Subject: Four-wheel rover kit for schools

Hello,

We are sign-makers who also sell teaching kits to secondary schools from a catalogue. Teachers want a four-wheel rover that a class can program, rewire and take apart. We expect to sell 500 a year. Schools will order spares, so damage should cost them one part, not a rover.

It runs on dry classroom floors at 0.15 to 0.3 m/s and must turn on the spot. One lesson has it straddle a block 50 mm high and 60 mm wide. Another compares a long wheelbase with a short one, so the teacher must be able to change it with hand tools. It should run for four hours at an average of 5 W and carry 200 g of extra modules. Pupils lean on things: the top must stand 80 N from a palm.

It must take our stock items:
- a controller of the Uno R3 pattern, 68.6 x 53.3 mm
- an HC-SR04 range sensor, 45 x 20 mm, facing forward
- a 5 V, 3 A USB power bank of 10,000 mAh, 140 x 64 x 18 mm and 220 g

Pupils should be able to shift the controller and other small boards about the top without drilling, and see the wiring underneath. A board must stay put when a USB plug is pushed in with 35 N. Sooner or later someone will plug in a 12 V adapter instead of the power bank, and nothing may burn out.

Wired and ready to run, it must fit our storage box, 330 x 230 x 230 mm inside, and weigh no more than 1.2 kg with the power bank.

Parts and assembly together should cost us less than 90 euros. We have no money for moulds, and one person will build all the kits.

Regards

# The design

**What the lessons ask**

The limits give 1.2 kg of rover plus 0.2 kg of modules, so 1.4 kg or 3.4 N on each wheel. A palm in the middle of the deck adds 20 N a wheel. The hard cases are the skid of a turn on the spot, that palm, and the 50 mm block.

| Question | Choice | Also weighed | Why it loses |
|---|---|---|---|
| Ride height | gear motors at the foot of legs | gear motors flat under the plate | axle at 33 mm plus half a case (11.2) puts the plate at 44 mm, under the 50 mm block |
| Turning | each side at its own speed | steered front axle | it can't turn on the spot |
| Gearing | 120:1 | 48:1 | 0.054 N m at the current limit, with 0.068 needed; 0.58 m/s is too fast |
| Holding boards | slots | grid of holes | pads could only move in steps, and boards of any width must be gripped |
| Nuts under the deck | closed tracks | loose nuts | fingers would have to hold them in a 28 mm gap full of wires |

**Skidding the tyres round**

The drive is a catalogue TT gear motor with its 66 mm wheel. An own gearbox would need moulds and would break the cost aim.

In the long stance the wheelbase is 202 mm and the track 178 mm. The drive share of tyre friction is 101/√(101² + 89²) = 0.75. At a friction of 0.8 each wheel needs 0.8 x 3.43 N x 0.75 x 0.033 m = 0.068 N m. At 1.0 it needs 0.085.

The motor gives (amperes − 0.08) x 0.0032 x 120 x 0.75. That is 0.075 N m at its rated 0.34 A and 0.135 at the 0.55 A limit. A turn on grippy floor therefore exceeds the rating for a moment, but not the limit. Unloaded speed is 8000/120 = 67 rpm, or 0.23 m/s.

The wheel is overhung on an acetal shaft. The weakest section is where the flats begin, 16.5 mm from the wheel's middle, with a section modulus of 10 mm³. The palm gives 23.4 N x 16.5/10 = 39 MPa, against a yield of about 65.

**A stance the teacher can change**

Each leg is two 3 mm plates round the gear case, 64 mm from axle to hip. The hip is two cheeks on a printed block under the lower plate. A hip screw and an index screw 9 mm beyond it pass through all four plates.

At 43° below level the wheelbase is 202 mm. With the legs upright it is 108 mm and the rover stands 20 mm taller. Moving the index screws changes the stance.

The wheel's lever about the hip is 46.8 mm, so the index screw carries 23.4 x 46.8/9 = 122 N. The two sides share it unevenly, because the wheel stands outboard. Close 3.1 mm holes hold the angle to 1.3° each way, about 1 mm of height at the wheel. The cheeks have nothing between them at these screws, so the nuts are only run up snug on a locking patch. Tightening them hard would bow the cheeks.

**A deck for any board**

Six long slots at 16 mm pitch, two cross slots and four branches take M3 screws. Each board is gripped between two D-shaped rubber pads that are slid against its edges. The nuts run in tracks milled into the 5 mm deck, and a 1 mm floor cemented below keeps them in. New nuts drop in through a hexagon at a slot's end.

The slots leave strips 12.7 mm wide and 144 mm long. A palm over five of them puts 16 N on each: 16 x 144/4 = 576 N mm, over 72 mm³, is 8 MPa. The bands at their ends, 10.2 mm wide beside the cross slots, see about 580 N mm over 53 mm³, or 11 MPa. If the middle standoffs took the whole palm, half the lower plate would carry 40 x 201.6/4 = 2016 N mm between the axles, over 103 mm³, or 20 MPa. Acrylic breaks at about 70.

Four round bays in the deck lie over the hips, so a screwdriver reaches the screws that hold the hip blocks with the deck on.

**Sensor in front, power bank below**

The sensor sits on a slotted panel between the decks. Two clips on the front standoffs lock into the panel's ends, so it needs no screws of its own.

The bank hangs under the lower plate on a tray with four 20 mm posts. Foam tape, 3 mm thick and squeezed to 2, fills the height and stops the bank sliding when it is plugged in.

**Boards and leads**

- The driver board lies between the decks. It carries the barrel jack, two fuses, the power switch and a plug-in board with one current-limited bridge per motor.
- Four motors at 0.55 A and the logic draw about 2.3 A of the bank's 3 A.
- The logic has its own regulator, which accepts 2.8 to 22 V. It survives the wrong adapter and doesn't brown out when the motors pull.
- Motor leads loop round the plate's edge to keyed plugs.
- Control jumpers pass through the front right bay. Sensor and supply leads rise through the cross slots.

**Pieces and how they are made**

With no moulds and 500 kits a year, nearly everything is flat sheet. One leg plate and one cheek serve all four corners.

| Piece | Count | Material | Process | What it asks of the shape |
|---|---|---|---|---|
| Lower plate, battery tray | 1 each | acrylic 3 mm | laser | through cuts only |
| Upper deck, front panel | 1 each | acrylic 5 mm | laser, then milled tracks | tracks from one face |
| Deck floor, panel back | 1 each | acrylic 1 mm | laser, cemented | sheets annealed before cementing |
| Panel clip | 2 | acrylic 8 mm | laser | one profile, turned over for the other side |
| Leg plate, hip cheek | 8 each | plywood 3 mm | laser | flat; small webs beside holes, where acrylic could crack |
| Hip block | 4 | PETG | filament printing | nut slots open upward |
| Tray post | 4 | acetal | sawn, drilled, tapped | square bar |
| Module pad, cap | 8 each | EPDM, PET | laser | D shape |
| Battery cushion, overlay | 1 each | foam, acrylic | laser | flat |
| Driver, bridge, buzzer boards | 1 each | FR4 | etched, drilled, soldered | 1.6 mm board |

Motors, wheels, standoffs, screws, plugs and stock modules are bought.

**Building and repairing**

1. Screw the posts, driver board and standoffs to the lower plate. Plug the control jumpers and the supply leads into the driver board while it is open, then hang the tray with the bank.
2. Stand four long screws in an outer leg plate. Stack hip, gear motor, inner cheek and inner plate on them, and fit the nuts. Screw each leg under the plate and plug in its motor.
3. Slide the front panel and its clips down the standoffs.
4. Fit the boards to the deck, screw it down and plug in the jumpers' upper ends.
5. Push on the wheels. Connect the power lead last.

The rear motor plugs pass the middle standoffs with 1.1 mm to spare, so a motor unplugs with the frame built.

**Against the brief**

- Speed 0.15 to 0.3 m/s: met, 0.23 unloaded. It stays above 0.15 until a wheel needs 0.062 N m, or 1.9 N at the tyre. That is over half the weight on it, and rolling on a hard floor takes far less.
- Turn on the spot: met on calculation. At a friction of 1.0 it exceeds the rated torque, so long spells of turning need a test, and how long the motors can keep it up without a pause has to be worked out from their heating.
- Straddling the block: met by the frame, with about 70 mm under the tray screws and 75 mm between the motor screws. The power lead's loop hangs to about 55 mm, so its sag is to be tested.
- Two wheelbases with hand tools: met, 202 and 108 mm. Lead slack with upright legs is to be tested.
- Four hours at 5 W: met on calculation. That is 20 Wh, and the bank's cells hold 10 Ah x 3.7 V = 37 Wh, so its converter may lose up to 46%.
- 200 g of modules: met; it is in the sums above.
- 80 N palm: missed. In the middle of the deck the plates and shafts hold on calculation, but each wheel carries 23.4 N against its rating of 2 kg, or 19.6 N. Missed too over one axle, where the shafts would reach 72 MPa, and worse over a corner, where one wheel takes most of the palm. With upright legs, a palm near either end of the deck tips the rover. Before release the leg plates must get feet that land before a wheel is overloaded or the rover tips, in both stances. The model doesn't have these feet yet. They take some of the spare weight and box length, must clear the floor when the rover drives and turns with its 200 g of modules, and must pass a test with the palm in the middle, at the ends and at the corners. Two things have to be worked out first: their gap to the floor, from how far tyre and shaft give at 3.4 N and at 19.6 N, which has to be measured, and their reach, as upright legs put the axles 52 mm inside the deck's ends.
- Stock items: met; all three have their places. The bank has 65 x 20 mm between the posts, the 20 mm sensor a 27.6 mm panel, and the controller's pads slide to fit it.
- Shifting boards without drilling, wiring in view: met, with slots in a clear deck.
- 35 N USB plug: to be tested. The pads bite 1.2 mm.
- 12 V adapter: to be tested, in the driver board's jack and in the controller's own. The parts on the supply are chosen for it.
- Storage box: met without the feet, to be measured with them. About 298 x 205 x 186 mm with leads, and 206 mm high with upright legs.
- 1.2 kg: to be weighed with the feet on. The estimate without them is about 1.1 kg.
- One part per repair: met, except that deck and floor, or panel and back, are one spare, and a new bank also needs new foam tape.
- 90 euros: not costed. Parts and working hours must be priced before release. Flat sheet, repeated parts and catalogue drives serve it.
- No moulds: met.
- One builder: to be tested, as the hours per kit aren't known. Each leg stacks on its own screws to save time.

I see three more weak spots, and the first two stay open. The jumpers are single and unkeyed, so they can be misplaced. Swapped supply leads can destroy a module, so they need plugs that can't be swapped, or the modules a guard against reversed polarity. The motors have no encoders, so straight running depends on their being alike; the buyer has still to say whether the lessons need encoders. The greased gear cases aren't sealed and suit dry floors only, which is all the brief asks.

design.py (build123d, millimetres) builds the pieces and their assembly, and ends with product, the parts list, where each made piece names the folder of its shop programs. Its other words: bodies: what moves as one, the first standing still; joins: how the copies of a body hold; joints: a tree, each at 0 in the pose drawn; holds_by: the pair that keeps a setting, or hand, or load; stops: copies that meet at the end of a range; rolls: how it runs on the floor; cables: drawn only; order: each copy with the way it comes from, and how far; show: about six seconds of the product at work; along: threaded on before the wire is fixed; carries: the load of its use; yearly: how many are made in a year; spec: the ratings, loads, sizes and flows of such a product; drives: what moves each axis; tools: tool points with their payload. Part 1 of 2:

FILE: design.py
"""Four-wheel teaching rover on slanted legs. The sensor looks toward -y; +x is the rover's left side."""
from functools import cache
from math import acos, asin, atan2, cos, degrees, hypot, pi, radians, sin, tan

from build123d import *


# Screws, sheets and the draft of moulded parts
M3, M3_HOLE, M3_CLOSE = 3, 3.4, 3.1
NUT_AF, NUT_H, HEAD_D, HEAD_H = 5.5, 2.4, 5.6, 2.4
THIN, THICK = 3, 6
DRAFT, BORE_DRAFT = 1, 0.6

# Bought wheel for the TT motor, about its middle plane; +z is outboard
TYRE_D, TYRE_W, TYRE_WALL = 66, 27, 2.4
SHOULDER_R, SHOULDER_W, BULGE_R = 31, 22.5, 26.5
TREAD_PITCHES, TREAD_DEPTH, TREAD_GROOVE = 20, 0.7, 1.6
TREAD_ROW, TREAD_SLANT = 6, 3
RIM_W, LIP_R, LIP_W, BED_R, BARREL_R = 26, 24.6, 1.4, 23.4, 22
SPOKES, SPOKE_T, SPOKE_TIP_W, SPOKE_TIP_Z, SPOKE_BACK_Z = 5, 1.8, 6.6, 10.5, 6
WINDOW_OUT_R, WINDOW_IN_R, WINDOW_NOSE_R, WINDOW_WALL = 20.2, 11, 4, 1.2
DISH_R, DISH_FLOOR_R, DISH_FLOOR_Z = 8.4, 7, 9.5
HUB_D, HUB_END_Z = 9.2, -16
PIP_D, PIP_R = 1.3, 5.9
DIMPLE_D, DIMPLES = 0.8, [(11, -2.1), (11, 2.1), (15, 0)]
WHEEL_OFFSET = 29  # from the middle of the leg

# Bought TT gear motor: x runs from the axle up the leg, +z is outboard
RATIO = 120  # the slow one of the yellow TT motors, which can skid the tyres round in a turn
CASE_FOOT, CASE_END, CASE_W, CASE_T, CASE_R = 11.2, 25.8, 22.4, 18.8, 4.5
NECK_END, NECK_T = 37, 17.2
TAB_L, TAB_W, TAB_T, TAB_HOLE = 5, 5, 2.6, 2.4
LUG_X, LUG_W, LUG_Z = 30.8, 3, 10.6
LUG_RAMP = 1.7  # the strap's lead-in
CASE_PIP_X, CASE_PIP_D, CASE_PIP_H = 11.25, 4, 1.7
MOUNT_HOLES = [(20.5, -8.75), (20.5, 8.75)]
SHAFT_D, SHAFT_AF, SHAFT_L, SHAFT_FLAT_L = 5.4, 3.6, 37, 8  # the TT motor's two-flat shaft
WHEEL_FLAT_L, SHAFT_PILOT_D, SHAFT_PILOT_L = 6, 1.5, 5
RUNNING, PRESS, BITE = 0.2, 0.02, 0.2  # plain faces are tight by PRESS, ribs by BITE
RIB_R, RIB_PITCH = 0.3, 2.2

# Its 130-size motor, behind the front face at z = 0
MOTOR_D, MOTOR_AF, MOTOR_L, CAN_L = 20, 15, 25, 19.5
CAN_KEY = (1, 3, 1.5)
REAR_BOSS_D, REAR_BOSS_L, MOTOR_SHAFT_D, MOTOR_SHAFT_END = 10, 2.3, 2, 0.8  # the FA-130 motor's rear boss
TERMINAL_X, TERMINAL_Y, TERMINAL = 7.2, 3, (0.3, 1.5, 2)
MOTOR_LEAD_D, RELIEF_L, RELIEF_W, RELIEF_H = 1.5, 2.4, 3, 2.6
STRAP_T, STRAP_W, STRAP_LEG, STRAP_BEND_R = 0.6, 12, 25, 1
STRAP_WINDOW = LUG_W + 2 * RUNNING
STRAP_WINDOW_Z = CASE_END + MOTOR_L + STRAP_T - LUG_X - RUNNING

# Legs and hips
LEG_X, HIP_Y = 60, 54
LEG_L, LEG_W, LEG_FOOT, LEG_ANGLE = 64, 24, 12, 43
INDEX_R, INDEX_ANGLES = 9, (LEG_ANGLE, 90, 180 - LEG_ANGLE)  # the leg slants forward, stands upright, or slants back
LEG_SHAFT_HOLE, LEG_PIP_HOLE, LEG_WINDOW = 7, 4.4, 4.4
HIP_DROP = 18.5
BLOCK_L, BLOCK_W, BLOCK_H = 35, CASE_T - 2 * THIN, 7.5
BLOCK_PITCH, CHEEK_PITCH, CHEEK_SCREW_DROP = 24, 9.5, 3.5
NUT_SLOT_W, NUT_SLOT_H, NUT_SLOT_DROP = 5.8, 2.7, 3

# Decks
PLATE_W, PLATE_L, PLATE_CORNER = 144, 212, 10
STANDOFF_X, STANDOFF_Y, STANDOFF_L, STANDOFF_AF, STANDOFF_THREAD = 63, 96, 28, 4.7, 10
BAY_X, BAY_R = 70, 20
SLOT_W, SLOT_PITCH, SLOT_Y = 3.3, 16, 70.5
CROSS_SLOT_X, CROSS_SLOT_Y = 48, 84
BRANCH_START, BRANCH_KNEE, BRANCH_ANGLE = 8, 31, 60  # at 60 degrees a nut takes the bend without turning
BRANCH_END = BRANCH_KNEE + SLOT_PITCH / tan(radians(BRANCH_ANGLE))
TRACK_W, TRACK_DEPTH, TRACK_R, NUT_ENTRY_AF = 5.8, 2.6, 1.6, 5.8  # an M3 nut slides under each slot
KNEE_R, FLOOR_T = 3.3, 1  # room for the nut's corners in a bend; the sheet that closes the tracks
SLOTTED_T = THICK - FLOOR_T
AXLE_Z = TYRE_D / 2
AXLE_Y = HIP_Y + LEG_L * cos(radians(LEG_ANGLE))
HIP_Z = AXLE_Z + LEG_L * sin(radians(LEG_ANGLE))
PLATE_Z = HIP_Z + HIP_DROP
PLATE_TOP = PLATE_Z + THIN
DECK_Z = PLATE_TOP + STANDOFF_L
DECK_TOP = DECK_Z + THICK

# Front panel and its clips
PANEL_W, PANEL_H = 120.6, STANDOFF_L - 0.4
PANEL_SLOT_X, PANEL_SLOTS = 35, (8.6, 20.4)
CLIP_T, CLIP_HOLE, CLIP_WEB, CLIP_Z = 8, 5.8, 3.3, 9.5
CLIP_TIP_X, CLIP_LAP_X, LAP_PLAY = 52, 56.6, 0.4

# Module pads
PAD_D, PAD_T, PAD_FLAT, PAD_HOLE, PAD_BITE = 17, 5, 4.4, 3.6, 1.2  # the bite holds the controller against the 35 N of a USB plug
CAP_D, CAP_T, CAP_FLAT = 15.5, 0.5, 3.1
PAD_REACH = PAD_FLAT - PAD_BITE

# Power bank and its tray
BANK_L, BANK_T, BANK_R = 140, 18, 4
BANK_W = 64
POST_W, POST_L, POST_X, POST_YS = 9, 20, 37, (-4.5, 101.5)
POST_THREAD, POST_DRILL = 8.5, 2.5
CUSHION = (50, 90, 3)  # double-sided foam tape, which keeps the bank from sliding when it is plugged
TRAY_TOP, TRAY_Y = PLATE_Z - POST_L, sum(POST_YS) / 2
BANK_PORT = Vector(8, PLATE_L / 2, PLATE_Z - BANK_T / 2)
USB_A = (12, 4.5, 10)  # USB type A shell

# Boards and plugs
PCB_T, PITCH, PIN_W, PIN_HOLE, PIN_TAIL = 1.6, 2.54, 0.64, 1, 1  # 0.1 inch headers
PIN_L_FREE, SOCKET_H, PLUG_W, PLUG_L = 6, 8.5, 2.5, 14
CONTACT_GRIP, WIRE_ENTRY_D = 0.04, 1.6
CONTACT_W, WIRE_ENTRY_L = PIN_W - CONTACT_GRIP, PLUG_L - PIN_L_FREE
KEYED_T, KEYED_W, KEY_T, KEY_W, KEY_H, KEY_PLAY = 4.6, 5.4, 0.9, 3.4, 7, 0.1  # polarised two-way plugs and the tongue that keys them
JACK_W, JACK_H, JACK_BACK, JACK_MOUTH, JACK_AXIS, JACK_HOLE = 9, 11, 0.7, 13.7, 6.5, 1.6  # 5.5 x 2.1 barrel jack
JACK_PINS, JACK_PIN_D = [(0, 0), (0, 6), (-4.7, 3)], 1.2
BARREL_D, BARREL_PIN_D, BARREL_L, POWER_PLUG_L, USB_PLUG_L = 5.5, 2.1, 9.5, 32, 18

# Driver board, in the rover's x and y
DRIVER_W, DRIVER_YS, DRIVER_HOLE_INSET, BOARD_HOLE, BOARD_CORNER, SPACER_H = 92, (-40, 68), 5, 3.2, 2, 2
DRIVER_HOLES = [(s * (DRIVER_W / 2 - DRIVER_HOLE_INSET), y) for y in (DRIVER_YS[0] + DRIVER_HOLE_INSET, DRIVER_YS[1] - DRIVER_HOLE_INSET) for s in (1, -1)]
DRIVER_TOP = PLATE_TOP + SPACER_H + PCB_T
EAR_X, EAR_W = -60, 16  # it carries the power switch out into the deck's rear right bay, open from above and from the side
JACK_AT, CAPACITOR_AT, SWITCH_AT, CONTROL_AT, OUTLET_AT, BRIDGE_AT = (8, 37.5), (8, 20), (-55, HIP_Y), (26, -25), (36, 55), (0, -1.5)
MOTOR_HEADER_X, MOTOR_HEADER_YS, ANGLE_HEADER_REACH = 39, {-1: -10.5, 1: 6.5}, 4.04  # the plugs draw out past the middle standoffs
CAPACITOR_D, CAPACITOR_H, CAPACITOR_PITCH = 10.5, 20, 5
SWITCH_PITCH, SWITCH_HOLE, SWITCH_H, SWITCH_TRAVEL, KNOB_W, KNOB_SINK, KNOB_H = 4.7, 1.6, 6.5, 2.2, 3, 2, 5
REGULATOR_AT, REGULATOR_BOARD, REGULATOR_COIL = (27, 36), (8.9, 12.1, 1), (5.3, 5.3, 3)
BRIDGE_YS, BRIDGE_ROWS = (-15, 8.5), 5
BRIDGE_W, BRIDGE_HEADER_X = 50, 20.5
BRIDGE_CAN_AT, SMALL_CAN_D, BRIDGE_CAN_H, BRIDGE_CAN_PITCH = (0, -10.7), 6.3, 7, 2.5

# Controller in the Uno R3 pattern: x runs from its front edge, y from its input side
UNO_L, UNO_STEP_L, UNO_W, UNO_LIFT = 68.6, 66, 53.3, 2.6
UNO_NOSE = (2.5, 5, 38, 40.5)
UNO_HOLES = [(14, 2.54), (15.24, 50.8), (66.04, 7.62), (66.04, 35.56)]
UNO_IN_Y, UNO_OUT_Y, UNO_USB_Y, UNO_JACK_AT = 2.54, 50.8, 38.1, (11.9, 7.6)
UNO_HEADERS = {"high": (10, 30.23, UNO_OUT_Y), "low": (8, 54.61, UNO_OUT_Y), "power": (8, 36.83, UNO_IN_Y), "analogue": (6, 57.15, UNO_IN_Y)}
UNO_X, UNO_FRONT = 1.5, -66.3
JACK_TAG = (0.4, 2.2, 4.6)
USB_B = (16.2, 12, 11, 6.3)  # length, width, height, overhang
OVERLAY_T, OVERLAY_RIM, OVERLAY_SLOT_W, OVERLAY_HOLE = 2, 1, 3.1, 2.6
OVERLAY_SLOTS = [(29.5, 57, UNO_OUT_Y), (36, 62, UNO_IN_Y)]

# Power strip, buzzer module and range sensor
STRIP_L, STRIP_W, STRIP_H, STRIP_PLACES = 86, 9.5, 10.5, 29
BUZZER_AT, BUZZER_BOARD_YS, BUZZER_LIFT = (-SLOT_PITCH / 2, 58.5), (-8.5, 15.5), 2
BUZZER_BOARD_W = 2 * (SLOT_PITCH - PAD_REACH)
BUZZER_D, BUZZER_H, BUZZER_PITCH, BUZZER_PIN_AT = 12, 9.5, 7.6, (7, 12.5)
SENSOR_W, SENSOR_H, SENSOR_LIFT, SENSOR_PIN_Y = 45, 20, 3.3, 8.5  # HC-SR04
HORN_D, HORN_L, HORN_PITCH, HORN_MOUTH = 16, 12, 26, 13

UP = (Align.CENTER, Align.CENTER, Align.MIN)
DOWN = (Align.CENTER, Align.CENTER, Align.MAX)
FLIP, ALONG_X = Rot(180, 0, 0), Rot(0, 90, 0)
SIDES = (1, -1)
CORNERS = {"front left": (1, -1), "front right": (-1, -1), "rear left": (1, 1), "rear right": (-1, 1)}
STANDOFFS = [(s * STANDOFF_X, y) for y in (-STANDOFF_Y, 0, STANDOFF_Y) for s in SIDES]
BLOCK_SCREWS = [(sx * LEG_X, sy * HIP_Y + s * BLOCK_PITCH / 2) for sx, sy in CORNERS.values() for s in SIDES]
CHEEK_SCREWS = [(s * CHEEK_PITCH / 2, HIP_DROP - CHEEK_SCREW_DROP) for s in SIDES]
HIP_HOLES = [(LEG_L, 0), (LEG_L + INDEX_R, 0)]
TAGS = [Location((s * TERMINAL_X, TERMINAL_Y, -MOTOR_L), 90 - 90 * s) for s in SIDES]
POSTS = [(s * POST_X, y) for y in POST_YS for s in SIDES]
LONG_SLOT_XS = [(k - 2.5) * SLOT_PITCH for k in range(6)]
BRANCH_X = LONG_SLOT_XS[-1] + SLOT_PITCH
DECK_SLOTS = [((x, -SLOT_Y), (x, SLOT_Y)) for x in LONG_SLOT_XS] + [((-s * CROSS_SLOT_X, s * CROSS_SLOT_Y), (s * CROSS_SLOT_X, s * CROSS_SLOT_Y)) for s in SIDES]
DECK_BRANCHES = [((sx * BRANCH_X, sy * BRANCH_START), (sx * BRANCH_X, sy * BRANCH_KNEE), (sx * LONG_SLOT_XS[-1], sy * BRANCH_END)) for sx, sy in CORNERS.values()]
FRONT_SLOTS = [((-PANEL_SLOT_X, y), (PANEL_SLOT_X, y)) for y in PANEL_SLOTS]


def polar(r, angle):
    return r * cos(radians(angle)), r * sin(radians(angle))


def flare(depth):
    """How much a moulded bore's radius changes over that depth."""
    return depth * tan(radians(BORE_DRAFT))


def pin_row(count):
    return [((k - (count - 1) / 2) * PITCH, 0) for k in range(count)]


def between(a, b):
    """The place midway between two points, its x axis from the first to the second."""
    return Location(((a[0] + b[0]) / 2, (a[1] + b[1]) / 2), degrees(atan2(b[1] - a[1], b[0] - a[0])))


def span(a, b):
    return hypot(b[0] - a[0], b[1] - a[1])


def two_flats(d, across):
    with BuildSketch() as section:
        Circle(d / 2)
        Rectangle(d + 1, across, mode=Mode.INTERSECT)
    return section.sketch


# ---------------------------------------------------------------- decks

def plate_outline():
    with BuildSketch() as outline:
        Rectangle(PLATE_W, PLATE_L)
        chamfer(outline.vertices(), PLATE_CORNER)
    return outline.sketch


def screw_slots(slots, branches=()):
    """Through slots for the pads' screws."""
    with BuildSketch() as cuts:
        for path in [*slots, *branches]:
            for a, b in zip(path, path[1:]):
                with Locations(between(a, b)):
                    SlotCenterToCenter(span(a, b), SLOT_W)
    return cuts.sketch


def nut_entries(slots):
    """Each straight slot ends in a hexagon, through which a nut drops onto the track's floor."""
    with BuildSketch() as entries:
        with Locations([between(a, b) * Pos(span(a, b) / 2, 0) for a, b in slots]):
            RegularPolygon(NUT_ENTRY_AF / 2, 6, major_radius=False)
    return entries.sketch


def nut_tracks(slots, branches=()):
    """The wider tracks under the slots, which keep the nuts from turning."""
    with BuildSketch() as tracks:
        for a, b in slots:
            with Locations(between(a, b)):
                RectangleRounded(span(a, b) + TRACK_W + 2, TRACK_W, TRACK_R)
        for start, knee, end in branches:
            with Locations(start):
                RectangleRounded(TRACK_W, TRACK_W, TRACK_R)
            for a, b in ((start, knee), (knee, end)):
                with Locations(between(a, b)):
                    SlotCenterToCenter(span(a, b), TRACK_W)
            with Locations(knee):
                Circle(KNEE_R)
    return tracks.sketch


def deck_outline():
    with BuildSketch() as outline:
        add(plate_outline())
        with GridLocations(2 * BAY_X, 2 * HIP_Y, 2, 2):
            Circle(BAY_R, mode=Mode.SUBTRACT)
        add(screw_slots(DECK_SLOTS, DECK_BRANCHES), mode=Mode.SUBTRACT)
    return outline.sketch


def deck_blank():
    with BuildSketch() as blank:
        add(deck_outline())
        add(nut_entries(DECK_SLOTS), mode=Mode.SUBTRACT)
    return blank.sketch


def make_upper_deck():
    with BuildPart() as deck:
        extrude(deck_blank(), SLOTTED_T)
        extrude(nut_tracks(DECK_SLOTS, DECK_BRANCHES), TRACK_DEPTH, mode=Mode.SUBTRACT)
        with Locations(STANDOFFS):
            Hole(M3_HOLE / 2)
    return deck.part


def make_deck_floor():
    """Cemented under the deck, it keeps the nuts in their tracks and lets screw tips and wires through."""
    with BuildPart() as floor:
        extrude(deck_outline(), FLOOR_T)
        with Locations(STANDOFFS):
            Hole(M3_HOLE / 2)
    return floor.part


def make_lower_plate():
    with BuildPart() as plate:
        extrude(plate_outline(), THIN)
        with Locations(STANDOFFS + BLOCK_SCREWS + POSTS + DRIVER_HOLES):
            Hole(M3_HOLE / 2)
    return plate.part


def panel_outline():
    with BuildSketch() as outline:
        Rectangle(PANEL_W, PANEL_H, align=(Align.CENTER, Align.MIN))
        with Locations([(s * PANEL_W / 2, CLIP_Z + (CLIP_T + LAP_PLAY) / 2) for s in SIDES]):
            Rectangle(PANEL_W - 2 * CLIP_LAP_X, CLIP_T + LAP_PLAY, mode=Mode.SUBTRACT)  # cross-lap for the clip
        add(screw_slots(FRONT_SLOTS), mode=Mode.SUBTRACT)
    return outline.sketch


def panel_blank():
    with BuildSketch() as blank:
        add(panel_outline())
        add(nut_entries(FRONT_SLOTS), mode=Mode.SUBTRACT)
    return blank.sketch


def make_front_panel():
    with BuildPart() as panel:
        extrude(panel_blank(), SLOTTED_T)
        extrude(nut_tracks(FRONT_SLOTS), TRACK_DEPTH, mode=Mode.SUBTRACT)
    return panel.part


def make_panel_back():
    """Cemented behind the front panel, it keeps the nuts in their tracks."""
    with BuildPart() as back:
        extrude(panel_outline(), FLOOR_T)
    return back.part


def make_panel_clip():
    """An eye for the standoff, and a fork that takes the end of the front panel."""
    eye, tip = CLIP_HOLE / 2 + CLIP_WEB, CLIP_TIP_X - STANDOFF_X
    with BuildPart() as clip:
        with BuildSketch() as outline:
            with Locations((tip, -eye)):
                Rectangle(eye - tip, eye + THICK + CLIP_WEB, align=Align.MIN)
            fillet(outline.vertices(), 1)
            with Locations((tip, -LAP_PLAY / 2)):
                Rectangle(CLIP_LAP_X - CLIP_TIP_X + LAP_PLAY / 2, THICK + LAP_PLAY, align=Align.MIN, mode=Mode.SUBTRACT)
            Circle(CLIP_HOLE / 2, mode=Mode.SUBTRACT)
        extrude(amount=CLIP_T)
    return clip.part


def d_washer(d, flat, thickness, hole):
    with BuildPart() as washer:
        with BuildSketch():
            Circle(d / 2)
            with Locations((flat, 0)):
                Rectangle(d, d, align=(Align.MIN, Align.CENTER), mode=Mode.SUBTRACT)
        extrude(amount=thickness)
        Hole(hole / 2)
    return washer.part


def make_pad():
    """A rubber jaw, drawn as cut. Two are slid against a module until its edges dent their flats, and screwed down."""
    return d_washer(PAD_D, PAD_FLAT, PAD_T, PAD_HOLE)


def make_pad_cap():
    return d_washer(CAP_D, CAP_FLAT, CAP_T, BOARD_HOLE)


def make_battery_tray():
    with BuildPart() as tray:
        with BuildSketch():
            RectangleRounded(2 * POST_X + POST_W, POST_YS[1] - POST_YS[0] + POST_W, 1)
        extrude(amount=THIN)
        with Locations([(x, y - TRAY_Y) for x, y in POSTS]):
            Hole(M3_HOLE / 2)
    return tray.part


def make_tray_post():
    with BuildPart() as post:
        Box(POST_W, POST_W, POST_L, align=UP)
        Hole(M3 / 2)
    return post.part


def make_battery_cushion():
    with BuildPart() as cushion:
        with BuildSketch():
            RectangleRounded(*CUSHION[:2], 3)
        extrude(amount=CUSHION[2])
    return cushion.part


# ---------------------------------------------------------------- legs

def make_hip_block():
    """It hangs under the lower plate, whose underside is z = 0. Its nuts slide in from -x, and the inner cheek shuts them in."""
    with BuildPart() as block:
        Box(BLOCK_W, BLOCK_L, BLOCK_H, align=DOWN)
        chamfer(block.edges().filter_by(Axis.Z), 0.5)
        with GridLocations(0, BLOCK_PITCH, 1, 2):
            Hole(M3_HOLE / 2)
        with Locations([(NUT_SLOT_W / 2 + 0.5, s * BLOCK_PITCH / 2, -NUT_SLOT_DROP) for s in SIDES]):
            Box(BLOCK_W, NUT_SLOT_W, NUT_SLOT_H, align=(Align.MAX, Align.CENTER, Align.MAX), mode=Mode.SUBTRACT)
        with BuildSketch(Plane.YZ):
            with Locations((0, -HIP_DROP)), Locations(CHEEK_SCREWS):
                Circle(M3_HOLE / 2)
        extrude(amount=BLOCK_W / 2, both=True, mode=Mode.SUBTRACT)
    return block.part


def make_hip_cheek():
    """The hip screw is at the origin, in a ring of close index holes; the top edge bears on the lower plate, which squares the cheek.
    Hip and index screw cross the open gap as pins, and hold the slant in shear to 1.3 degrees; their nuts are only run up snug on the locking patch."""
    with BuildPart() as cheek:
        with BuildSketch():
            Circle(LEG_W / 2)
            Rectangle(LEG_W, HIP_DROP, align=(Align.CENTER, Align.MIN))
        extrude(amount=THIN)
        with Locations((0, 0), *CHEEK_SCREWS, *[polar(s * INDEX_R, angle) for angle in (0, *INDEX_ANGLES) for s in SIDES]):
            Hole(M3_CLOSE / 2)
    return cheek.part


def make_leg_plate():
    """The axle is at the origin; a round hole and a window clear the gear case's pip and strap lug."""
    with BuildPart() as plate:
        with BuildSketch():
            with Locations((LEG_L, 0)):
                Circle(LEG_W / 2)
                Rectangle(LEG_L + LEG_FOOT, LEG_W, align=(Align.MAX, Align.CENTER))
            with Locations((LUG_X, 0)):
                Rectangle(LEG_WINDOW, LEG_WINDOW, mode=Mode.SUBTRACT)
        extrude(amount=THIN)
        Hole(LEG_SHAFT_HOLE / 2)
        with Locations((CASE_PIP_X, 0)):
            Hole(LEG_PIP_HOLE / 2)
        with Locations(MOUNT_HOLES):
            Hole(M3_HOLE / 2)
        with Locations(HIP_HOLES):
            Hole(M3_CLOSE / 2)
    return plate.part


# ---------------------------------------------------------------- gear motor, a bought unit drawn from outside

def make_output_shaft():
    """Both ends have two flats, and a pilot hole for a wheel screw."""
    inner, outer = SHAFT_L / 2 - SHAFT_FLAT_L, SHAFT_L / 2 - WHEEL_FLAT_L
    with BuildPart() as shaft:
        with Locations((0, 0, -inner)):
            Cylinder(SHAFT_D / 2, inner + outer, align=UP)
        for end, shoulder in ((Plane.XY, outer), (Plane.XY.rotated((180, 0, 0)), inner)):
            extrude(end.offset(shoulder) * two_flats(SHAFT_D, SHAFT_AF), SHAFT_L / 2 - shoulder, taper=BORE_DRAFT)
        ends = shaft.faces().sort_by(Axis.Z)
        chamfer(ends[0].edges() + ends[-1].edges(), 0.3)
        with Locations(Pos(0, 0, -SHAFT_L / 2), Pos(0, 0, SHAFT_L / 2) * FLIP):
            Cylinder(SHAFT_PILOT_D / 2, SHAFT_PILOT_L, align=UP, mode=Mode.SUBTRACT)
    return shaft.part


@cache
def make_gear_case():
    """The inboard half; the seam is z = 0."""
    with BuildPart() as neck:
        with BuildSketch():
            with Locations((NECK_END, 0)):
                Rectangle(NECK_END - CASE_END + 1, 2 * CASE_W, align=(Align.MAX, Align.CENTER))
        extrude(amount=NECK_T / 2, taper=DRAFT)
        Cylinder(CASE_W / 2 - 0.1, 2 * NECK_END + 2, rotation=(0, 90, 0), mode=Mode.INTERSECT)
    with BuildPart() as half:
        with BuildSketch() as outline:
            with Locations((-CASE_FOOT, 0)):
                Rectangle(CASE_FOOT + CASE_END, CASE_W, align=(Align.MIN, Align.CENTER))
            fillet(outline.vertices().group_by(Axis.X)[0], CASE_R)
        extrude(amount=CASE_T / 2, taper=DRAFT)
        add(neck.part)
        with Locations((1 - CASE_FOOT, 0)):
            Box(TAB_L + 1, TAB_W, TAB_T / 2, align=(Align.MAX, Align.CENTER, Align.MIN))
        fillet(half.edges().filter_by(Axis.Z).group_by(Axis.X)[0], 1)
        with Locations((LUG_X, 0, NECK_T / 2)):
            Box(LUG_W, LUG_W, LUG_Z - NECK_T / 2, align=UP)
        chamfer(half.edges().group_by(Axis.Z)[-1].sort_by(Axis.X)[-1], LUG_RAMP)
        extrude(Plane.YZ.offset(CASE_END) * two_flats(MOTOR_D + 0.1, MOTOR_AF + 0.1), MOTOR_L, mode=Mode.SUBTRACT)
        Hole((SHAFT_D + RUNNING / 2) / 2)
        with Locations(MOUNT_HOLES):
            Hole(BOARD_HOLE / 2)
        with Locations((-CASE_FOOT - TAB_L / 2, 0)):
            Hole(TAB_HOLE / 2)
    return half.part


def make_gear_cover():
    """The outboard half is alike, but for the pip that locates the gear motor in the leg plate."""
    with BuildPart() as cover:
        add(make_gear_case())
        with Locations((CASE_PIP_X, 0, CASE_T / 2)):
            Cylinder(CASE_PIP_D / 2, CASE_PIP_H, align=UP)
        chamfer(cover.edges().group_by(Axis.Z)[-1], 0.3)
    return cover.part


def make_motor_strap():
    """A clear U that holds the motor in the neck; z = 0 is its back, and its windows hook on the lugs."""
    with BuildPart() as strap:
        with BuildSketch(Plane.XZ) as section:
            Rectangle(NECK_T + 2 * STRAP_T, STRAP_LEG, align=(Align.CENTER, Align.MIN))
            fillet(section.vertices().group_by(Axis.Y)[0], STRAP_BEND_R + STRAP_T)
            with Locations((0, STRAP_T)):
                RectangleRounded(NECK_T, 2 * STRAP_LEG, STRAP_BEND_R, align=(Align.CENTER, Align.MIN), mode=Mode.SUBTRACT)
        extrude(amount=STRAP_W / 2, both=True)
        Hole((REAR_BOSS_D + RUNNING) / 2)
        with Locations((0, 0, STRAP_WINDOW_Z)):
            Box(CASE_T + 1, STRAP_WINDOW, STRAP_WINDOW, mode=Mode.SUBTRACT)
    return strap.part


def make_motor_can():
    with BuildPart() as can:
        extrude(two_flats(MOTOR_D, MOTOR_AF), -CAN_L)
        fillet(can.faces().sort_by(Axis.Z)[-1].edges(), 0.8)
        with Locations([(s * MOTOR_D / 2, 0, -CAN_L) for s in SIDES]):
            Box(2 * CAN_KEY[0], *CAN_KEY[1:], align=UP, mode=Mode.SUBTRACT)
    return can.part


def make_motor_end_cap():
    """With the rear bearing's boss and the brushes' two solder tags."""
    with BuildPart() as cap:
        extrude(Pos(0, 0, -CAN_L) * two_flats(MOTOR_D, MOTOR_AF), CAN_L - MOTOR_L)
        fillet(cap.faces().sort_by(Axis.Z)[0].edges(), 1.5)
        with Locations([(s * (MOTOR_D - CAN_KEY[0]) / 2 - s * 0.1, 0, -CAN_L) for s in SIDES]):
            Box(0.8 * CAN_KEY[0], *CAN_KEY[1:], align=UP)
        with Locations((0, 0, -MOTOR_L)):
            Cylinder(REAR_BOSS_D / 2, REAR_BOSS_L, align=DOWN)
            Cylinder(MOTOR_SHAFT_D / 2, REAR_BOSS_L + MOTOR_SHAFT_END, align=DOWN)
        with Locations([(s * MOTOR_D / 2, 0, -CAN_L - 2) for s in SIDES]):
            Box(2, 2.5, MOTOR_L - CAN_L, align=DOWN, mode=Mode.SUBTRACT)
        with Locations(TAGS):
            Box(*TERMINAL, align=DOWN)
    return cap.part


def make_lead_relief():
    """A bead of hot-melt glue that holds a lead to the end cap beside its tag"""
    with BuildPart() as bead:
        Box(RELIEF_L, RELIEF_W, RELIEF_H, align=(Align.MIN, Align.CENTER, Align.MAX))
        fillet(bead.faces().sort_by(Axis.Z)[0].edges(), 0.6)
        Hole(0.85)
        with Locations((0, 0, -RELIEF_H / 2)):
            Cylinder(MOTOR_LEAD_D / 2, 2 * RELIEF_L, rotation=(0, 90, 0), mode=Mode.SUBTRACT)
    return bead.part


# ---------------------------------------------------------------- wheel, bought with its tyre

def rim_windows(grow=0.0):
    """The five openings between the spokes, one spoke on +x."""
    half = 180 / SPOKES - degrees(asin(SPOKE_TIP_W / 2 / WINDOW_OUT_R))
    corner, nose = polar(WINDOW_OUT_R, half), WINDOW_IN_R + WINDOW_NOSE_R
    wrap = degrees(atan2(corner[1], corner[0] - nose) + acos(WINDOW_NOSE_R / hypot(corner[0] - nose, corner[1])))
    x, y = polar(WINDOW_NOSE_R, wrap)
    with BuildSketch() as window:
        with BuildLine():
            ThreePointArc((corner[0], -corner[1]), (WINDOW_OUT_R, 0), corner)
            Line(corner, (nose + x, y))
            ThreePointArc((nose + x, y), (WINDOW_IN_R, 0), (nose + x, -y))
            Line((nose + x, -y), (corner[0], -corner[1]))
        make_face()
        fillet(window.vertices().group_by(Axis.X)[-1], 0.6)
        if grow:
            offset(amount=grow)
    with BuildSketch() as windows:
        with PolarLocations(0, SPOKES, 180 / SPOKES):
            add(window.sketch)
    return windows.sketch


def rim_face_line():
    """The outboard face from the hub to the lip, as (r, z)."""
    top = RIM_W / 2
    return [(0, top), (HUB_D / 2 - 0.1, top), (HUB_D / 2, DISH_FLOOR_Z), (DISH_FLOOR_R, DISH_FLOOR_Z), (DISH_R, top - 0.2),
            (WINDOW_IN_R, top - 0.2), (BARREL_R, SPOKE_TIP_Z), (BARREL_R + 0.4, top), (LIP_R, top)]


def make_rim():
    top, slope = RIM_W / 2, tan(radians(DRAFT))
    fall = (top - SPOKE_TIP_Z) / (BARREL_R - WINDOW_IN_R)
    bed = [(LIP_R, top - LIP_W), (BED_R, top - LIP_W), (BED_R, LIP_W - top), (LIP_R, LIP_W - top), (LIP_R, -top)]
    hub_r = HUB_D / 2 - (DISH_FLOOR_Z - HUB_END_Z) * slope
    back = [(BARREL_R + 0.3, -top), (BARREL_R - 0.1, SPOKE_TIP_Z - SPOKE_T), (WINDOW_IN_R, top - 0.2 - SPOKE_T), (DISH_R + 1, top - 0.2 - SPOKE_T),
            (DISH_FLOOR_R + 1, DISH_FLOOR_Z - SPOKE_T), (HUB_D / 2, DISH_FLOOR_Z - SPOKE_T), (hub_r, HUB_END_Z), (0, HUB_END_Z)]
    socket_floor = SHAFT_L / 2 - WHEEL_OFFSET
    tight = PRESS + 2 * flare(WHEEL_FLAT_L - socket_floor + HUB_END_Z)
    with BuildPart() as collars:
        extrude(Pos(0, 0, SPOKE_BACK_Z) * rim_windows(WINDOW_WALL), top - SPOKE_BACK_Z, taper=-DRAFT)
        with BuildSketch(Plane.XZ):
            Polygon(*[(r, z - 0.5) for r, z in rim_face_line()[:-2]], (BARREL_R + 0.5, SPOKE_TIP_Z - 0.5), (BARREL_R + 0.5, 0), (0, 0), align=None)
        revolve(mode=Mode.INTERSECT)
    with BuildPart() as rim:
        with BuildSketch(Plane.XZ):
            Polygon(*rim_face_line(), *bed, *back, align=None)
        revolve()
        fillet(rim.edges().filter_by(GeomType.CIRCLE).group_by(Axis.Z)[-1], 0.5)
        add(collars.part)
        extrude(Pos(0, 0, SPOKE_BACK_Z) * rim_windows(), top - SPOKE_BACK_Z, taper=-DRAFT, mode=Mode.SUBTRACT)
        with Locations((0, 0, DISH_FLOOR_Z)):
            with PolarLocations(PIP_R, 4):
                Cylinder(PIP_D / 2, 1.2, align=UP)
        with PolarLocations(0, SPOKES):
            with Locations([(x, y, top - 0.5 - (x - WINDOW_IN_R) * fall) for x, y in DIMPLES]):
                Cylinder(DIMPLE_D / 2, 1, align=UP, mode=Mode.SUBTRACT)
        # the socket for the TT motor's shaft, 5.4 round and 3.6 across flats, with a lead-in
        extrude(Pos(0, 0, HUB_END_Z) * two_flats(SHAFT_D - tight, SHAFT_AF - tight), socket_floor - HUB_END_Z, taper=BORE_DRAFT, mode=Mode.SUBTRACT)
        chamfer(rim.faces().sort_by(Axis.Z)[0].inner_wires()[0].edges(), 0.4)
        # four ribs bite into the shaft's flats and keep the wheel on
        with Locations((0, 0, HUB_END_Z + 0.6)), GridLocations(RIB_PITCH, SHAFT_AF - tight + PRESS - BITE + 2 * RIB_R, 2, 2):
            Cone(RIB_R - BITE / 2, RIB_R, 1, align=UP)
            with Locations((0, 0, 1)):
                Cone(RIB_R, RIB_R + flare(socket_floor - HUB_END_Z - 1.6), socket_floor - HUB_END_Z - 1.6, align=UP)
        extrude(Pos(0, 0, socket_floor) * two_flats(SHAFT_D - 0.9, SHAFT_AF - 0.4), top - SPOKE_T - socket_floor, taper=BORE_DRAFT, mode=Mode.SUBTRACT)
    return rim.part


def tyre_body():
    """The smooth, solid tyre; its beads sit on the rim's bed, between the lips."""
    with BuildPart() as body:
        with BuildSketch(Plane.XZ):
            with BuildLine():
                ThreePointArc((SHOULDER_R, -SHOULDER_W / 2), (TYRE_D / 2, 0), (SHOULDER_R, SHOULDER_W / 2))
                for s in SIDES:
                    ThreePointArc((SHOULDER_R, s * SHOULDER_W / 2), (BULGE_R, s * TYRE_W / 2), (LIP_R, s * RIM_W / 2))
                    Polyline((LIP_R, s * RIM_W / 2), (LIP_R, s * (RIM_W / 2 - LIP_W)), (BED_R, s * (RIM_W / 2 - LIP_W)), (BED_R, 0))
            make_face()
        revolve()
    return body.part


def tyre_air():
    """The air between the tyre and the rim's bed"""
    bead, shoulder = RIM_W / 2 - LIP_W - 2, (SHOULDER_R - TYRE_WALL + 0.2, SHOULDER_W / 2 - TYRE_WALL + 0.8)
    with BuildPart() as air:
        with BuildSketch(Plane.XZ):
            with BuildLine():
                ThreePointArc((shoulder[0], -shoulder[1]), (TYRE_D / 2 - TYRE_WALL, 0), shoulder)
                for s in SIDES:
                    ThreePointArc((shoulder[0], s * shoulder[1]), (BULGE_R, s * (TYRE_W / 2 - TYRE_WALL - 0.4)), (LIP_R, s * bead))
                Polyline((LIP_R, bead), (0, bead), (0, -bead), (LIP_R, -bead))
            make_face()
        revolve()
    return air.part


def tread_grooves():
    """The grooves round four rows of blocks: two slanted rows that form chevrons, and a square one on each shoulder."""
    gap, lean, edge = TREAD_GROOVE / 2, TREAD_SLANT / 2, TYRE_W / 2 + 0.5
    half, crown = pi * SHOULDER_R / TREAD_PITCHES - gap, TYRE_D / 2 - TREAD_DEPTH
    run_out = crown - (TYRE_D / 2 - SHOULDER_R) * (2 * edge / SHOULDER_W) ** 2
    with BuildPart() as blocks:
        with BuildSketch(Plane.YZ.offset(run_out - 1)):
            for s in SIDES:
                inner, outer = s * gap / 2, s * (TREAD_ROW - gap)
                Polygon(*[(lean - half, inner), (lean + half, inner), (half - lean, outer), (-half - lean, outer)][::s], align=None)
                with Locations((0, s * (TREAD_ROW + gap + edge / 2))):
                    Rectangle(2 * half, edge)
        extrude(amount=TYRE_D / 2 - run_out + 2.5)
    with BuildPart() as grooves:
        with BuildSketch(Plane.XZ):
            with BuildLine():
                ThreePointArc((run_out, -edge), (crown, 0), (run_out, edge))
                Polyline((run_out, edge), (TYRE_D / 2 + 1, edge), (TYRE_D / 2 + 1, -edge), (run_out, -edge))
            make_face()
        revolve()
        with PolarLocations(0, TREAD_PITCHES):
            add(blocks.part, mode=Mode.SUBTRACT)
    return grooves.part


def make_tyre():
    with BuildPart() as tyre:
        add(tyre_body())
        add(tyre_air(), mode=Mode.SUBTRACT)
        add(tread_grooves(), mode=Mode.SUBTRACT)
    return tyre.part


# ---------------------------------------------------------------- boards and what is soldered to them

def placed(places, points):
    """Where the pins of a part fall on its board."""
    return [tuple((place * Pos(point)).position)[:2] for place in places for point in points]


MOTOR_HEADERS = [Location((sx * MOTOR_HEADER_X, MOTOR_HEADER_YS[sy]), 90 - 90 * sx) for sx, sy in CORNERS.values()]
BRIDGE_HEADERS = [Location((s * BRIDGE_HEADER_X, 0), 90 - 90 * s) for s in SIDES]
BRIDGE_SOCKETS = [Pos(BRIDGE_AT) * place for place in BRIDGE_HEADERS]
# The inner and the outer pin of each row; both headers are alike about the middle, so the bridge board works either way round
BRIDGE_SIGNALS = ("OUT1", "WAKE", "OUT2", "GND", "VM", "GND", "OUT4", "IN2", "OUT3", "IN1")
BRIDGE_PINS = [(s * PITCH / 2, y) for y, _ in pin_row(BRIDGE_ROWS) for s in (-1, 1)]
BRIDGE_CAN_PINS = [(s * BRIDGE_CAN_PITCH / 2, 0) for s in (-1, 1)]
MOTOR_SEAT, OUTLET_SEAT = Pos(ANGLE_HEADER_REACH, 0, KEYED_T / 2) * ALONG_X, Pos(0, 0, PITCH)
BUZZER_HEADERS = [Location((s * BUZZER_PIN_AT[0], BUZZER_PIN_AT[1]), 90 - 90 * s) for s in SIDES]
PAIR = [(0, PITCH / 2), (0, -PITCH / 2)]
SQUARE = [(sx * PITCH / 2, sy * PITCH / 2) for sy in SIDES for sx in (-1, 1)]
CONTROL_SIGNALS = ("LEFT_DIR", "LEFT_PWM", "RIGHT_DIR", "RIGHT_PWM")
CAPACITOR_PINS = [(s * CAPACITOR_PITCH / 2, 0) for s in (-1, 1)]
SWITCH_PINS = [(0, s * SWITCH_PITCH) for s in (1, 0, -1)]
BUZZER_PINS = [(s * BUZZER_PITCH / 2, 0) for s in (-1, 1)]
TAIL = PCB_T + PIN_TAIL


def make_driver_board():
    with BuildPart() as board:
        with BuildSketch() as outline:
            with Locations((0, sum(DRIVER_YS) / 2)):
                Rectangle(DRIVER_W, DRIVER_YS[1] - DRIVER_YS[0])
            with Locations((EAR_X / 2, SWITCH_AT[1])):
                Rectangle(-EAR_X, EAR_W)
            fillet(outline.vertices(), BOARD_CORNER)
        extrude(amount=PCB_T)
        with Locations(DRIVER_HOLES):
            Hole(BOARD_HOLE / 2)
        with Locations(placed([Pos(JACK_AT)], JACK_PINS)):
            Hole(JACK_HOLE / 2)
        with Locations(placed([Pos(SWITCH_AT)], SWITCH_PINS)):
            Hole(SWITCH_HOLE / 2)
        with Locations(*placed([*MOTOR_HEADERS, Pos(OUTLET_AT)], PAIR), *placed([Pos(CONTROL_AT)], SQUARE), *placed(BRIDGE_SOCKETS, BRIDGE_PINS),
                       *placed([Pos(CAPACITOR_AT)], CAPACITOR_PINS), *placed([Pos(REGULATOR_AT)], pin_row(3))):
            Hole(PIN_HOLE / 2)
    return board.part


def make_bridge_board():
    """It carries an H-bridge for each motor, and plugs into the driver board."""
    with BuildPart() as board:
        with BuildSketch():
            with Locations((0, sum(BRIDGE_YS) / 2)):
                RectangleRounded(BRIDGE_W, BRIDGE_YS[1] - BRIDGE_YS[0], 1)
        extrude(amount=PCB_T)
        with Locations(placed(BRIDGE_HEADERS, BRIDGE_PINS) + placed([Pos(BRIDGE_CAN_AT)], BRIDGE_CAN_PINS)):
            Hole(PIN_HOLE / 2)
    return board.part


def make_buzzer_board():
    with BuildPart() as board:
        with BuildSketch():
            with Locations((0, sum(BUZZER_BOARD_YS) / 2)):
                RectangleRounded(BUZZER_BOARD_W, BUZZER_BOARD_YS[1] - BUZZER_BOARD_YS[0], BOARD_CORNER)
        extrude(amount=PCB_T)
        with Locations(BUZZER_PINS + placed(BUZZER_HEADERS, [(0, 0)])):
            Hole(PIN_HOLE / 2)
    return board.part


def make_pin_header(pins, free=PIN_L_FREE, tail=TAIL):
    with BuildPart() as header:
        with Locations(pins):
            Box(PITCH, PITCH, PITCH, align=UP)
        with Locations([(x, y, -tail) for x, y in pins]):
            Box(PIN_W, PIN_W, tail + PITCH + free, align=UP)
    return header.part


def make_angle_header(pins):
    """Its pins point along +x."""
    with BuildPart() as header:
        with Locations([(x, y, PITCH / 2) for x, y in pins]):
            with Locations((ANGLE_HEADER_REACH - PITCH / 2, 0)):
                Box(PITCH, PITCH, PITCH)
            Box(ANGLE_HEADER_REACH + PIN_L_FREE, PIN_W, PIN_W, align=(Align.MIN, Align.CENTER, Align.CENTER))
        with Locations([(x, y, -TAIL) for x, y in pins]):
            Box(PIN_W, PIN_W, TAIL + (PITCH + PIN_W) / 2, align=UP)
    return header.part


def make_keyed_header(seat):
    """Two pins and, beside them, the tongue that keys the plug; the plug sits at seat."""
    with BuildPart() as header:
        with Locations(seat):
            Box(KEYED_T, KEYED_W, PITCH, align=DOWN)
            with Locations(((KEY_T - KEYED_T) / 2, 0)):
                Box(KEY_T, KEY_W, KEY_H, align=UP)
            with Locations([(x, y, PIN_L_FREE) for x, y in PAIR]):
                Box(PIN_W, PIN_W, PIN_L_FREE + max(seat.position.X, PITCH), align=DOWN)
        with Locations([(x, y, -TAIL) for x, y in PAIR]):
            Box(PIN_W, PIN_W, TAIL + (KEYED_T + PIN_W) / 2, align=UP)
    return header.part


def make_keyed_plug():
    """A two-way housing whose groove takes the header's tongue; turned round, it strikes the tongue and can't go on."""
    with BuildPart() as plug:
        Box(KEYED_T - 2 * KEY_PLAY, KEYED_W, PLUG_L, align=UP)
        chamfer(plug.edges().group_by(Axis.Z)[0], 0.3)
        with Locations((-KEYED_T / 2, 0)):
            Box(2 * (KEY_T + KEY_PLAY), KEY_W + 2 * KEY_PLAY, PLUG_L, align=UP, mode=Mode.SUBTRACT)
        with Locations(PAIR):
            Box(CONTACT_W, CONTACT_W, PIN_L_FREE + 0.5, align=UP, mode=Mode.SUBTRACT)
            with Locations((0, 0, PLUG_L)):
                Hole(WIRE_ENTRY_D / 2, WIRE_ENTRY_L)
    return plug.part


def make_socket_strip(pins, tail=TAIL):
    with BuildPart() as strip:
        with Locations(pins):
            Box(PITCH, PITCH, SOCKET_H, align=UP)
            Box(PIN_W, PIN_W, tail, align=DOWN)
            with Locations((0, 0, SOCKET_H)):
                Box(CONTACT_W, CONTACT_W, PIN_L_FREE + 0.5, align=DOWN, mode=Mode.SUBTRACT)
                Box(1.3, 1.3, 0.6, align=DOWN, mode=Mode.SUBTRACT)
    return strip.part


def make_jumper_plug(male):
    """The housing on the end of a jumper wire, with a pin or a socket at z = 0."""
    with BuildPart() as plug:
        Box(PLUG_W, PLUG_W, PLUG_L, align=UP)
        with Locations((0, PLUG_W / 2, PLUG_L - WIRE_ENTRY_L - 0.5)):
            Box(1.3, 0.6, 2.2, align=DOWN, mode=Mode.SUBTRACT)
        with Locations((0, 0, PLUG_L)):
            Hole(WIRE_ENTRY_D / 2, WIRE_ENTRY_L)
        if male:
            Box(PIN_W, PIN_W, PIN_L_FREE, align=DOWN)
        else:
            Box(CONTACT_W, CONTACT_W, PIN_L_FREE + 0.5, align=UP, mode=Mode.SUBTRACT)
    return plug.part


def make_barrel_jack():
    """A 5.5 x 2.1 socket; its mouth looks along +y."""
    with BuildPart() as jack:
        with BuildSketch(Plane.XZ.offset(JACK_BACK)):
            Rectangle(JACK_W, JACK_AXIS, align=(Align.CENTER, Align.MIN))
            with Locations((0, JACK_AXIS)):
                Circle(JACK_W / 2 - 0.3)
        extrude(amount=-JACK_BACK - JACK_MOUTH)
        with Locations((0, JACK_MOUTH)):
            Box(JACK_W, 3.5, JACK_H, align=(Align.CENTER, Align.MAX, Align.MIN))
        with BuildSketch(Plane.XZ.offset(-JACK_MOUTH)):
            with Locations((0, JACK_AXIS)):
                Circle(BARREL_D / 2 + 0.4)
                Circle(BARREL_PIN_D / 2, mode=Mode.SUBTRACT)
        extrude(amount=BARREL_L - 0.5, mode=Mode.SUBTRACT)
        with Locations([(x, y, -TAIL) for x, y in JACK_PINS]):
            Cylinder(JACK_PIN_D / 2, TAIL + 3, align=UP)
    return jack.part


def make_jack_tag():
    """The side contact's solder tag, which stands beside the jack."""
    with BuildPart() as tag:
        Box(*JACK_TAG, align=(Align.MAX, Align.CENTER, Align.MIN))
        chamfer(tag.edges().filter_by(Axis.X).group_by(Axis.Z)[-1], 0.5)
    return tag.part


def make_capacitor(d, height, pins=()):
    with BuildPart() as can:
        Cylinder(d / 2, height, align=UP)
        fillet(can.edges().filter_by(GeomType.CIRCLE), 0.6)
        with Locations((0, 0, height)):
            Cylinder(d / 2 - 1.3, 0.2, align=DOWN, mode=Mode.SUBTRACT)
        for pin in pins:
            with Locations(pin):
                Cylinder(PIN_W / 2, TAIL, align=DOWN)
    return can.part


def make_logic_regulator():
    """A small module that lies on its three pins: input, ground and output."""
    with BuildPart() as module:
        add(make_pin_header(pin_row(3), REGULATOR_BOARD[2] + PIN_TAIL))
        with Locations((0, (REGULATOR_BOARD[1] - PITCH) / 2, PITCH)):
            Box(*REGULATOR_BOARD, align=UP)
            with Locations((0, PITCH, REGULATOR_BOARD[2])):
                Box(*REGULATOR_COIL, align=UP)
        chamfer(module.edges().group_by(Axis.Z)[-1], 0.3)
    return module.part


def make_power_switch():
    with BuildPart() as switch:
        Box(6.7, 12.7, SWITCH_H, align=UP)
        with Locations((0, 0, SWITCH_H)):
            Box(KNOB_W + 0.1, KNOB_W + SWITCH_TRAVEL, KNOB_SINK, align=DOWN, mode=Mode.SUBTRACT)
        with Locations(SWITCH_PINS):
            Cylinder(0.6, TAIL, align=DOWN)
    return switch.part


def make_switch_knob():
    with BuildPart() as knob:
        Box(KNOB_W, KNOB_W, KNOB_SINK + KNOB_H, align=UP)
        chamfer(knob.edges().group_by(Axis.Z)[-1], 0.3)
    return knob.part


def make_buzzer():
    with BuildPart() as buzzer:
        Cylinder(BUZZER_D / 2, BUZZER_H, align=UP)
        fillet(buzzer.edges().sort_by(Axis.Z)[-1], 0.5)
        with Locations((0, 0, BUZZER_H)):
            Hole(1, 2)
        with Locations(BUZZER_PINS):
            Cylinder(PIN_W / 2, TAIL, align=DOWN)
    return buzzer.part


def make_chip(length, width, height):
    with BuildPart() as chip:
        Box(length, width, height, align=UP)
        chamfer(chip.faces().sort_by(Axis.Z)[-1].edges(), 0.3)
    return chip.part


def make_crystal():
    with BuildPart() as crystal:
        with BuildSketch():
            SlotOverall(10.5, 3.8)
        extrude(amount=3.3)
        fillet(crystal.faces().sort_by(Axis.Z)[-1].edges(), 0.5)
    return crystal.part


# ---------------------------------------------------------------- controller, sensor, strip and supply

UNO_JACK = Location(UNO_JACK_AT, 90)


def uno_outline(rim=0):
    a, b, c, d = UNO_NOSE
    with BuildSketch() as outline:
        Polygon((0, -rim), (UNO_STEP_L, -rim), (UNO_STEP_L, a), (UNO_L, b), (UNO_L, c), (UNO_STEP_L, d), (UNO_STEP_L, UNO_W + rim - 1.5), (UNO_STEP_L - 1.5, UNO_W + rim), (0, UNO_W + rim), align=None)
    return outline.sketch


def make_controller_board():
    with BuildPart() as board:
        extrude(uno_outline(), PCB_T)
        with Locations(UNO_HOLES):
            Hole(BOARD_HOLE / 2)
        with Locations([pin for count, x, y in UNO_HEADERS.values() for pin in placed([Pos(x, y)], pin_row(count))]):
            Hole(PIN_HOLE / 2)
        with Locations(placed([UNO_JACK], JACK_PINS)):
            Hole(JACK_HOLE / 2)
    return board.part

def make_usb_socket():
    """USB type B; its mouth looks along -x."""
    length, width, height, _ = USB_B
    with BuildPart() as socket:
        Box(length, width, height, align=(Align.MIN, Align.CENTER, Align.MIN))
        fillet(socket.edges().filter_by(Axis.X).group_by(Axis.Z)[-1], 0.6)
        with BuildSketch(Plane.YZ) as mouth:
            with Locations((0, height / 2 + 0.5)):
                Rectangle(8.5, 7.8)
                chamfer(mouth.vertices().group_by(Axis.Y)[-1], 1.5)
                Rectangle(5.6, 3.2, mode=Mode.SUBTRACT)
        extrude(amount=9, mode=Mode.SUBTRACT)
    return socket.part


def make_overlay():
    """It lies on the controller's headers, located by the USB socket and the jack."""
    with BuildPart() as overlay:
        with BuildSketch():
            add(uno_outline(OVERLAY_RIM))
            with Locations((0, UNO_USB_Y)):
                Rectangle(2 * (USB_B[0] - USB_B[3]) + 0.5, USB_B[1] + 0.5, mode=Mode.SUBTRACT)
            with Locations((0, UNO_JACK_AT[1])):
                Rectangle(2 * (UNO_JACK_AT[0] + JACK_BACK) + 0.5, JACK_W + 0.5, mode=Mode.SUBTRACT)
            for start, end, y in OVERLAY_SLOTS:
                with Locations(((start + end) / 2, y)):
                    Rectangle(end - start, OVERLAY_SLOT_W, mode=Mode.SUBTRACT)
        extrude(amount=OVERLAY_T)
        with Locations([(min(x, UNO_STEP_L - 1), y) for x, y in UNO_HOLES[1:]]):
            Hole(OVERLAY_HOLE / 2)
    return overlay.part


def make_sensor_board():
    with BuildPart() as board:
        Box(SENSOR_W, SENSOR_H, PCB_T, align=UP)
        with GridLocations(SENSOR_W - 4, SENSOR_H - 3.6, 2, 2):
            Hole(0.9)
        with Locations(placed([Pos(0, SENSOR_PIN_Y)], pin_row(4))):
            Hole(PIN_HOLE / 2)
    return board.part


def make_sensor_horn():
    with BuildPart() as horn:
        Cylinder(HORN_D / 2, HORN_L, align=UP)
        with Locations((0, 0, HORN_L)):
            Hole(HORN_MOUTH / 2, 1.5)
        fillet(horn.faces().sort_by(Axis.Z)[-1].edges(), 0.5)
    return horn.part


def make_sensor_mesh():
    with BuildPart() as mesh:
        Cylinder(HORN_MOUTH / 2, 0.6, align=UP)
    return mesh.part


def strip_hole(place, plus):
    return pin_row(STRIP_PLACES)[place][0], -PITCH / 2 if plus else PITCH / 2


def make_power_strip():
    """A breadboard's supply rail: two rows of 25 contacts; the dovetails in its side are plain slots"""
    with BuildPart() as strip:
        Box(STRIP_L, STRIP_W, STRIP_H, align=UP)
        fillet(strip.faces().sort_by(Axis.Z)[-1].edges(), 0.4)
        with Locations([(*strip_hole(k, plus), STRIP_H) for k in range(STRIP_PLACES) if k % 6 != 5 for plus in (True, False)]):
            Box(CONTACT_W, CONTACT_W, PIN_L_FREE + 0.5, align=DOWN, mode=Mode.SUBTRACT)
            Box(1.3, 1.3, 0.6, align=DOWN, mode=Mode.SUBTRACT)
        with Locations([(s * 26, -STRIP_W / 2) for s in SIDES]):
            Box(4, 2, 7, align=UP, mode=Mode.SUBTRACT)
    return strip.part


def make_power_bank():
    """Its USB type A port is in the end at z = 0."""
    with BuildPart() as bank:
        with BuildSketch():
            RectangleRounded(BANK_W, BANK_T, BANK_R)
        extrude(amount=-BANK_L)
        chamfer(bank.edges().group_by(Axis.Z)[0] + bank.edges().group_by(Axis.Z)[-1], 0.6)
        with Locations((-BANK_PORT.X, 0)):
            Box(USB_A[0], USB_A[1] - CONTACT_GRIP, USB_A[2], align=DOWN, mode=Mode.SUBTRACT)
        with BuildSketch():
            with Locations((12, 0)):
                SlotOverall(8.4, 2.6)  # charging port
        extrude(amount=-6.5, mode=Mode.SUBTRACT)
    return bank.part


def make_usb_plug():
    with BuildPart() as plug:
        with BuildSketch():
            RectangleRounded(15, 7.5, 2)
        extrude(amount=USB_PLUG_L - 5)
        Box(*USB_A, align=DOWN)
        Cylinder(2.7, USB_PLUG_L, align=UP)
    return plug.part


def make_barrel_plug():
    with BuildPart() as plug:
        Cylinder(4.75, 18, align=UP)
        chamfer(plug.edges().sort_by(Axis.Z)[-1], 1.2)
        Cylinder(2.7, POWER_PLUG_L, align=UP)
        with Locations([(0, 0, z) for z in range(19, POWER_PLUG_L, 3)]):
            Cylinder(3.3, 2)
        Cylinder(BARREL_D / 2, BARREL_L, align=DOWN)
        Cylinder((BARREL_PIN_D - CONTACT_GRIP) / 2, BARREL_L, align=DOWN, mode=Mode.SUBTRACT)
    return plug.part


# ---------------------------------------------------------------- standard parts

def make_pan_screw(length):
    with BuildPart() as screw:
        Cylinder(HEAD_D / 2, HEAD_H, align=UP)
        fillet(screw.edges().sort_by(Axis.Z)[-1], HEAD_H / 2)
        Cylinder(M3 / 2, length, align=DOWN)
        chamfer(screw.edges().sort_by(Axis.Z)[0], M3 / 10)
        with Locations((0, 0, HEAD_H)), PolarLocations(0, 2, angular_range=180):
            Box(M3, M3 / 4, HEAD_H * 0.6, align=DOWN, mode=Mode.SUBTRACT)
    return screw.part


def make_button_screw(length):
    with BuildPart() as screw:
        Cylinder(2.85, 1.65, align=UP)
        fillet(screw.edges().sort_by(Axis.Z)[-1], 1.3)
        Cylinder(M3 / 2, length, align=DOWN)
        with BuildSketch(Plane.XY.offset(1.65)):
            RegularPolygon(1, 6, major_radius=False)
        extrude(amount=-1.1, mode=Mode.SUBTRACT)
    return screw.part


def make_hexagon(across, height):
    """An M3 nut or standoff; its corners lie along x."""
    with BuildPart() as body:
        with BuildSketch():
            RegularPolygon(across / 2, 6, major_radius=False)
        extrude(amount=height)
        Hole(M3 / 2)
    return body.part


def make_spacer(d, length):
    with BuildPart() as spacer:
        Cylinder(d / 2, length, align=UP)
        Hole(BOARD_HOLE / 2)
    return spacer.part


# ---------------------------------------------------------------- places

LEG_FACE = CASE_T / 2 + THIN
LEGS = [Plane((sx * LEG_X, sy * AXLE_Y, AXLE_Z), x_dir=(0, -sy * cos(radians(LEG_ANGLE)), sin(radians(LEG_ANGLE))), z_dir=(sx, 0, 0)).location for sx, sy in CORNERS.values()]
HIPS = [Plane((sx * LEG_X, sy * HIP_Y, HIP_Z), x_dir=(0, sx, 0), z_dir=(sx, 0, 0)).location for sx, sy in CORNERS.values()]
MOTORS = [leg * Plane((CASE_END, 0, 0), x_dir=(0, 1, 0), z_dir=(-1, 0, 0)).location for leg in LEGS]
AXLES = [leg * Rot(0, 0, 11 if sy < 0 else 25) for leg, (_, sy) in zip(LEGS, CORNERS.values())]
BLOCKS = [Location((sx * LEG_X, sy * HIP_Y, PLATE_Z), 90 - 90 * sx) for sx, sy in CORNERS.values()]

PANEL = Plane((0, THICK - STANDOFF_Y, PLATE_TOP), x_dir=(1, 0, 0), z_dir=(0, -1, 0)).location
CLIPS = [Pos(STANDOFF_X, -STANDOFF_Y, PLATE_TOP + CLIP_Z), Location((-STANDOFF_X, -STANDOFF_Y, PLATE_TOP + CLIP_Z + CLIP_T), (0, 180, 0))]
SENSOR = PANEL * Pos(0, PANEL_SLOTS[1] - SENSOR_PIN_Y, THICK + SENSOR_LIFT)
DECK = Pos(0, 0, DECK_TOP)
DRIVER = Pos(0, 0, DRIVER_TOP)
BRIDGE = DRIVER * Pos(*BRIDGE_AT, SOCKET_H + PITCH)
KNOB = DRIVER * Pos(SWITCH_AT) * Pos(0, -SWITCH_TRAVEL / 2, SWITCH_H - KNOB_SINK)  # switched on
UNO = DECK * Location((UNO_X + UNO_W / 2, UNO_FRONT, UNO_LIFT + PCB_T), 90)
BUZZER = DECK * Pos(*BUZZER_AT, BUZZER_LIFT + PCB_T)
STRIP_PAD_XS = (LONG_SLOT_XS[-1], LONG_SLOT_XS[-1] - STRIP_L - 2 * PAD_REACH)
STRIP_Y = BRANCH_KNEE + (BRANCH_X + STRIP_PAD_XS[1]) / tan(radians(BRANCH_ANGLE))  # its right pad sits on the slanted branch
STRIP = DECK * Pos(sum(STRIP_PAD_XS) / 2, STRIP_Y)
BANK = Plane((0, BANK_PORT.Y, BANK_PORT.Z), x_dir=(-1, 0, 0), z_dir=(0, 1, 0)).location
BARREL_PLUG = DRIVER * Pos(JACK_AT[0], JACK_AT[1] + JACK_MOUTH + 0.5, JACK_AXIS) * Rot(-90, 0, 0)
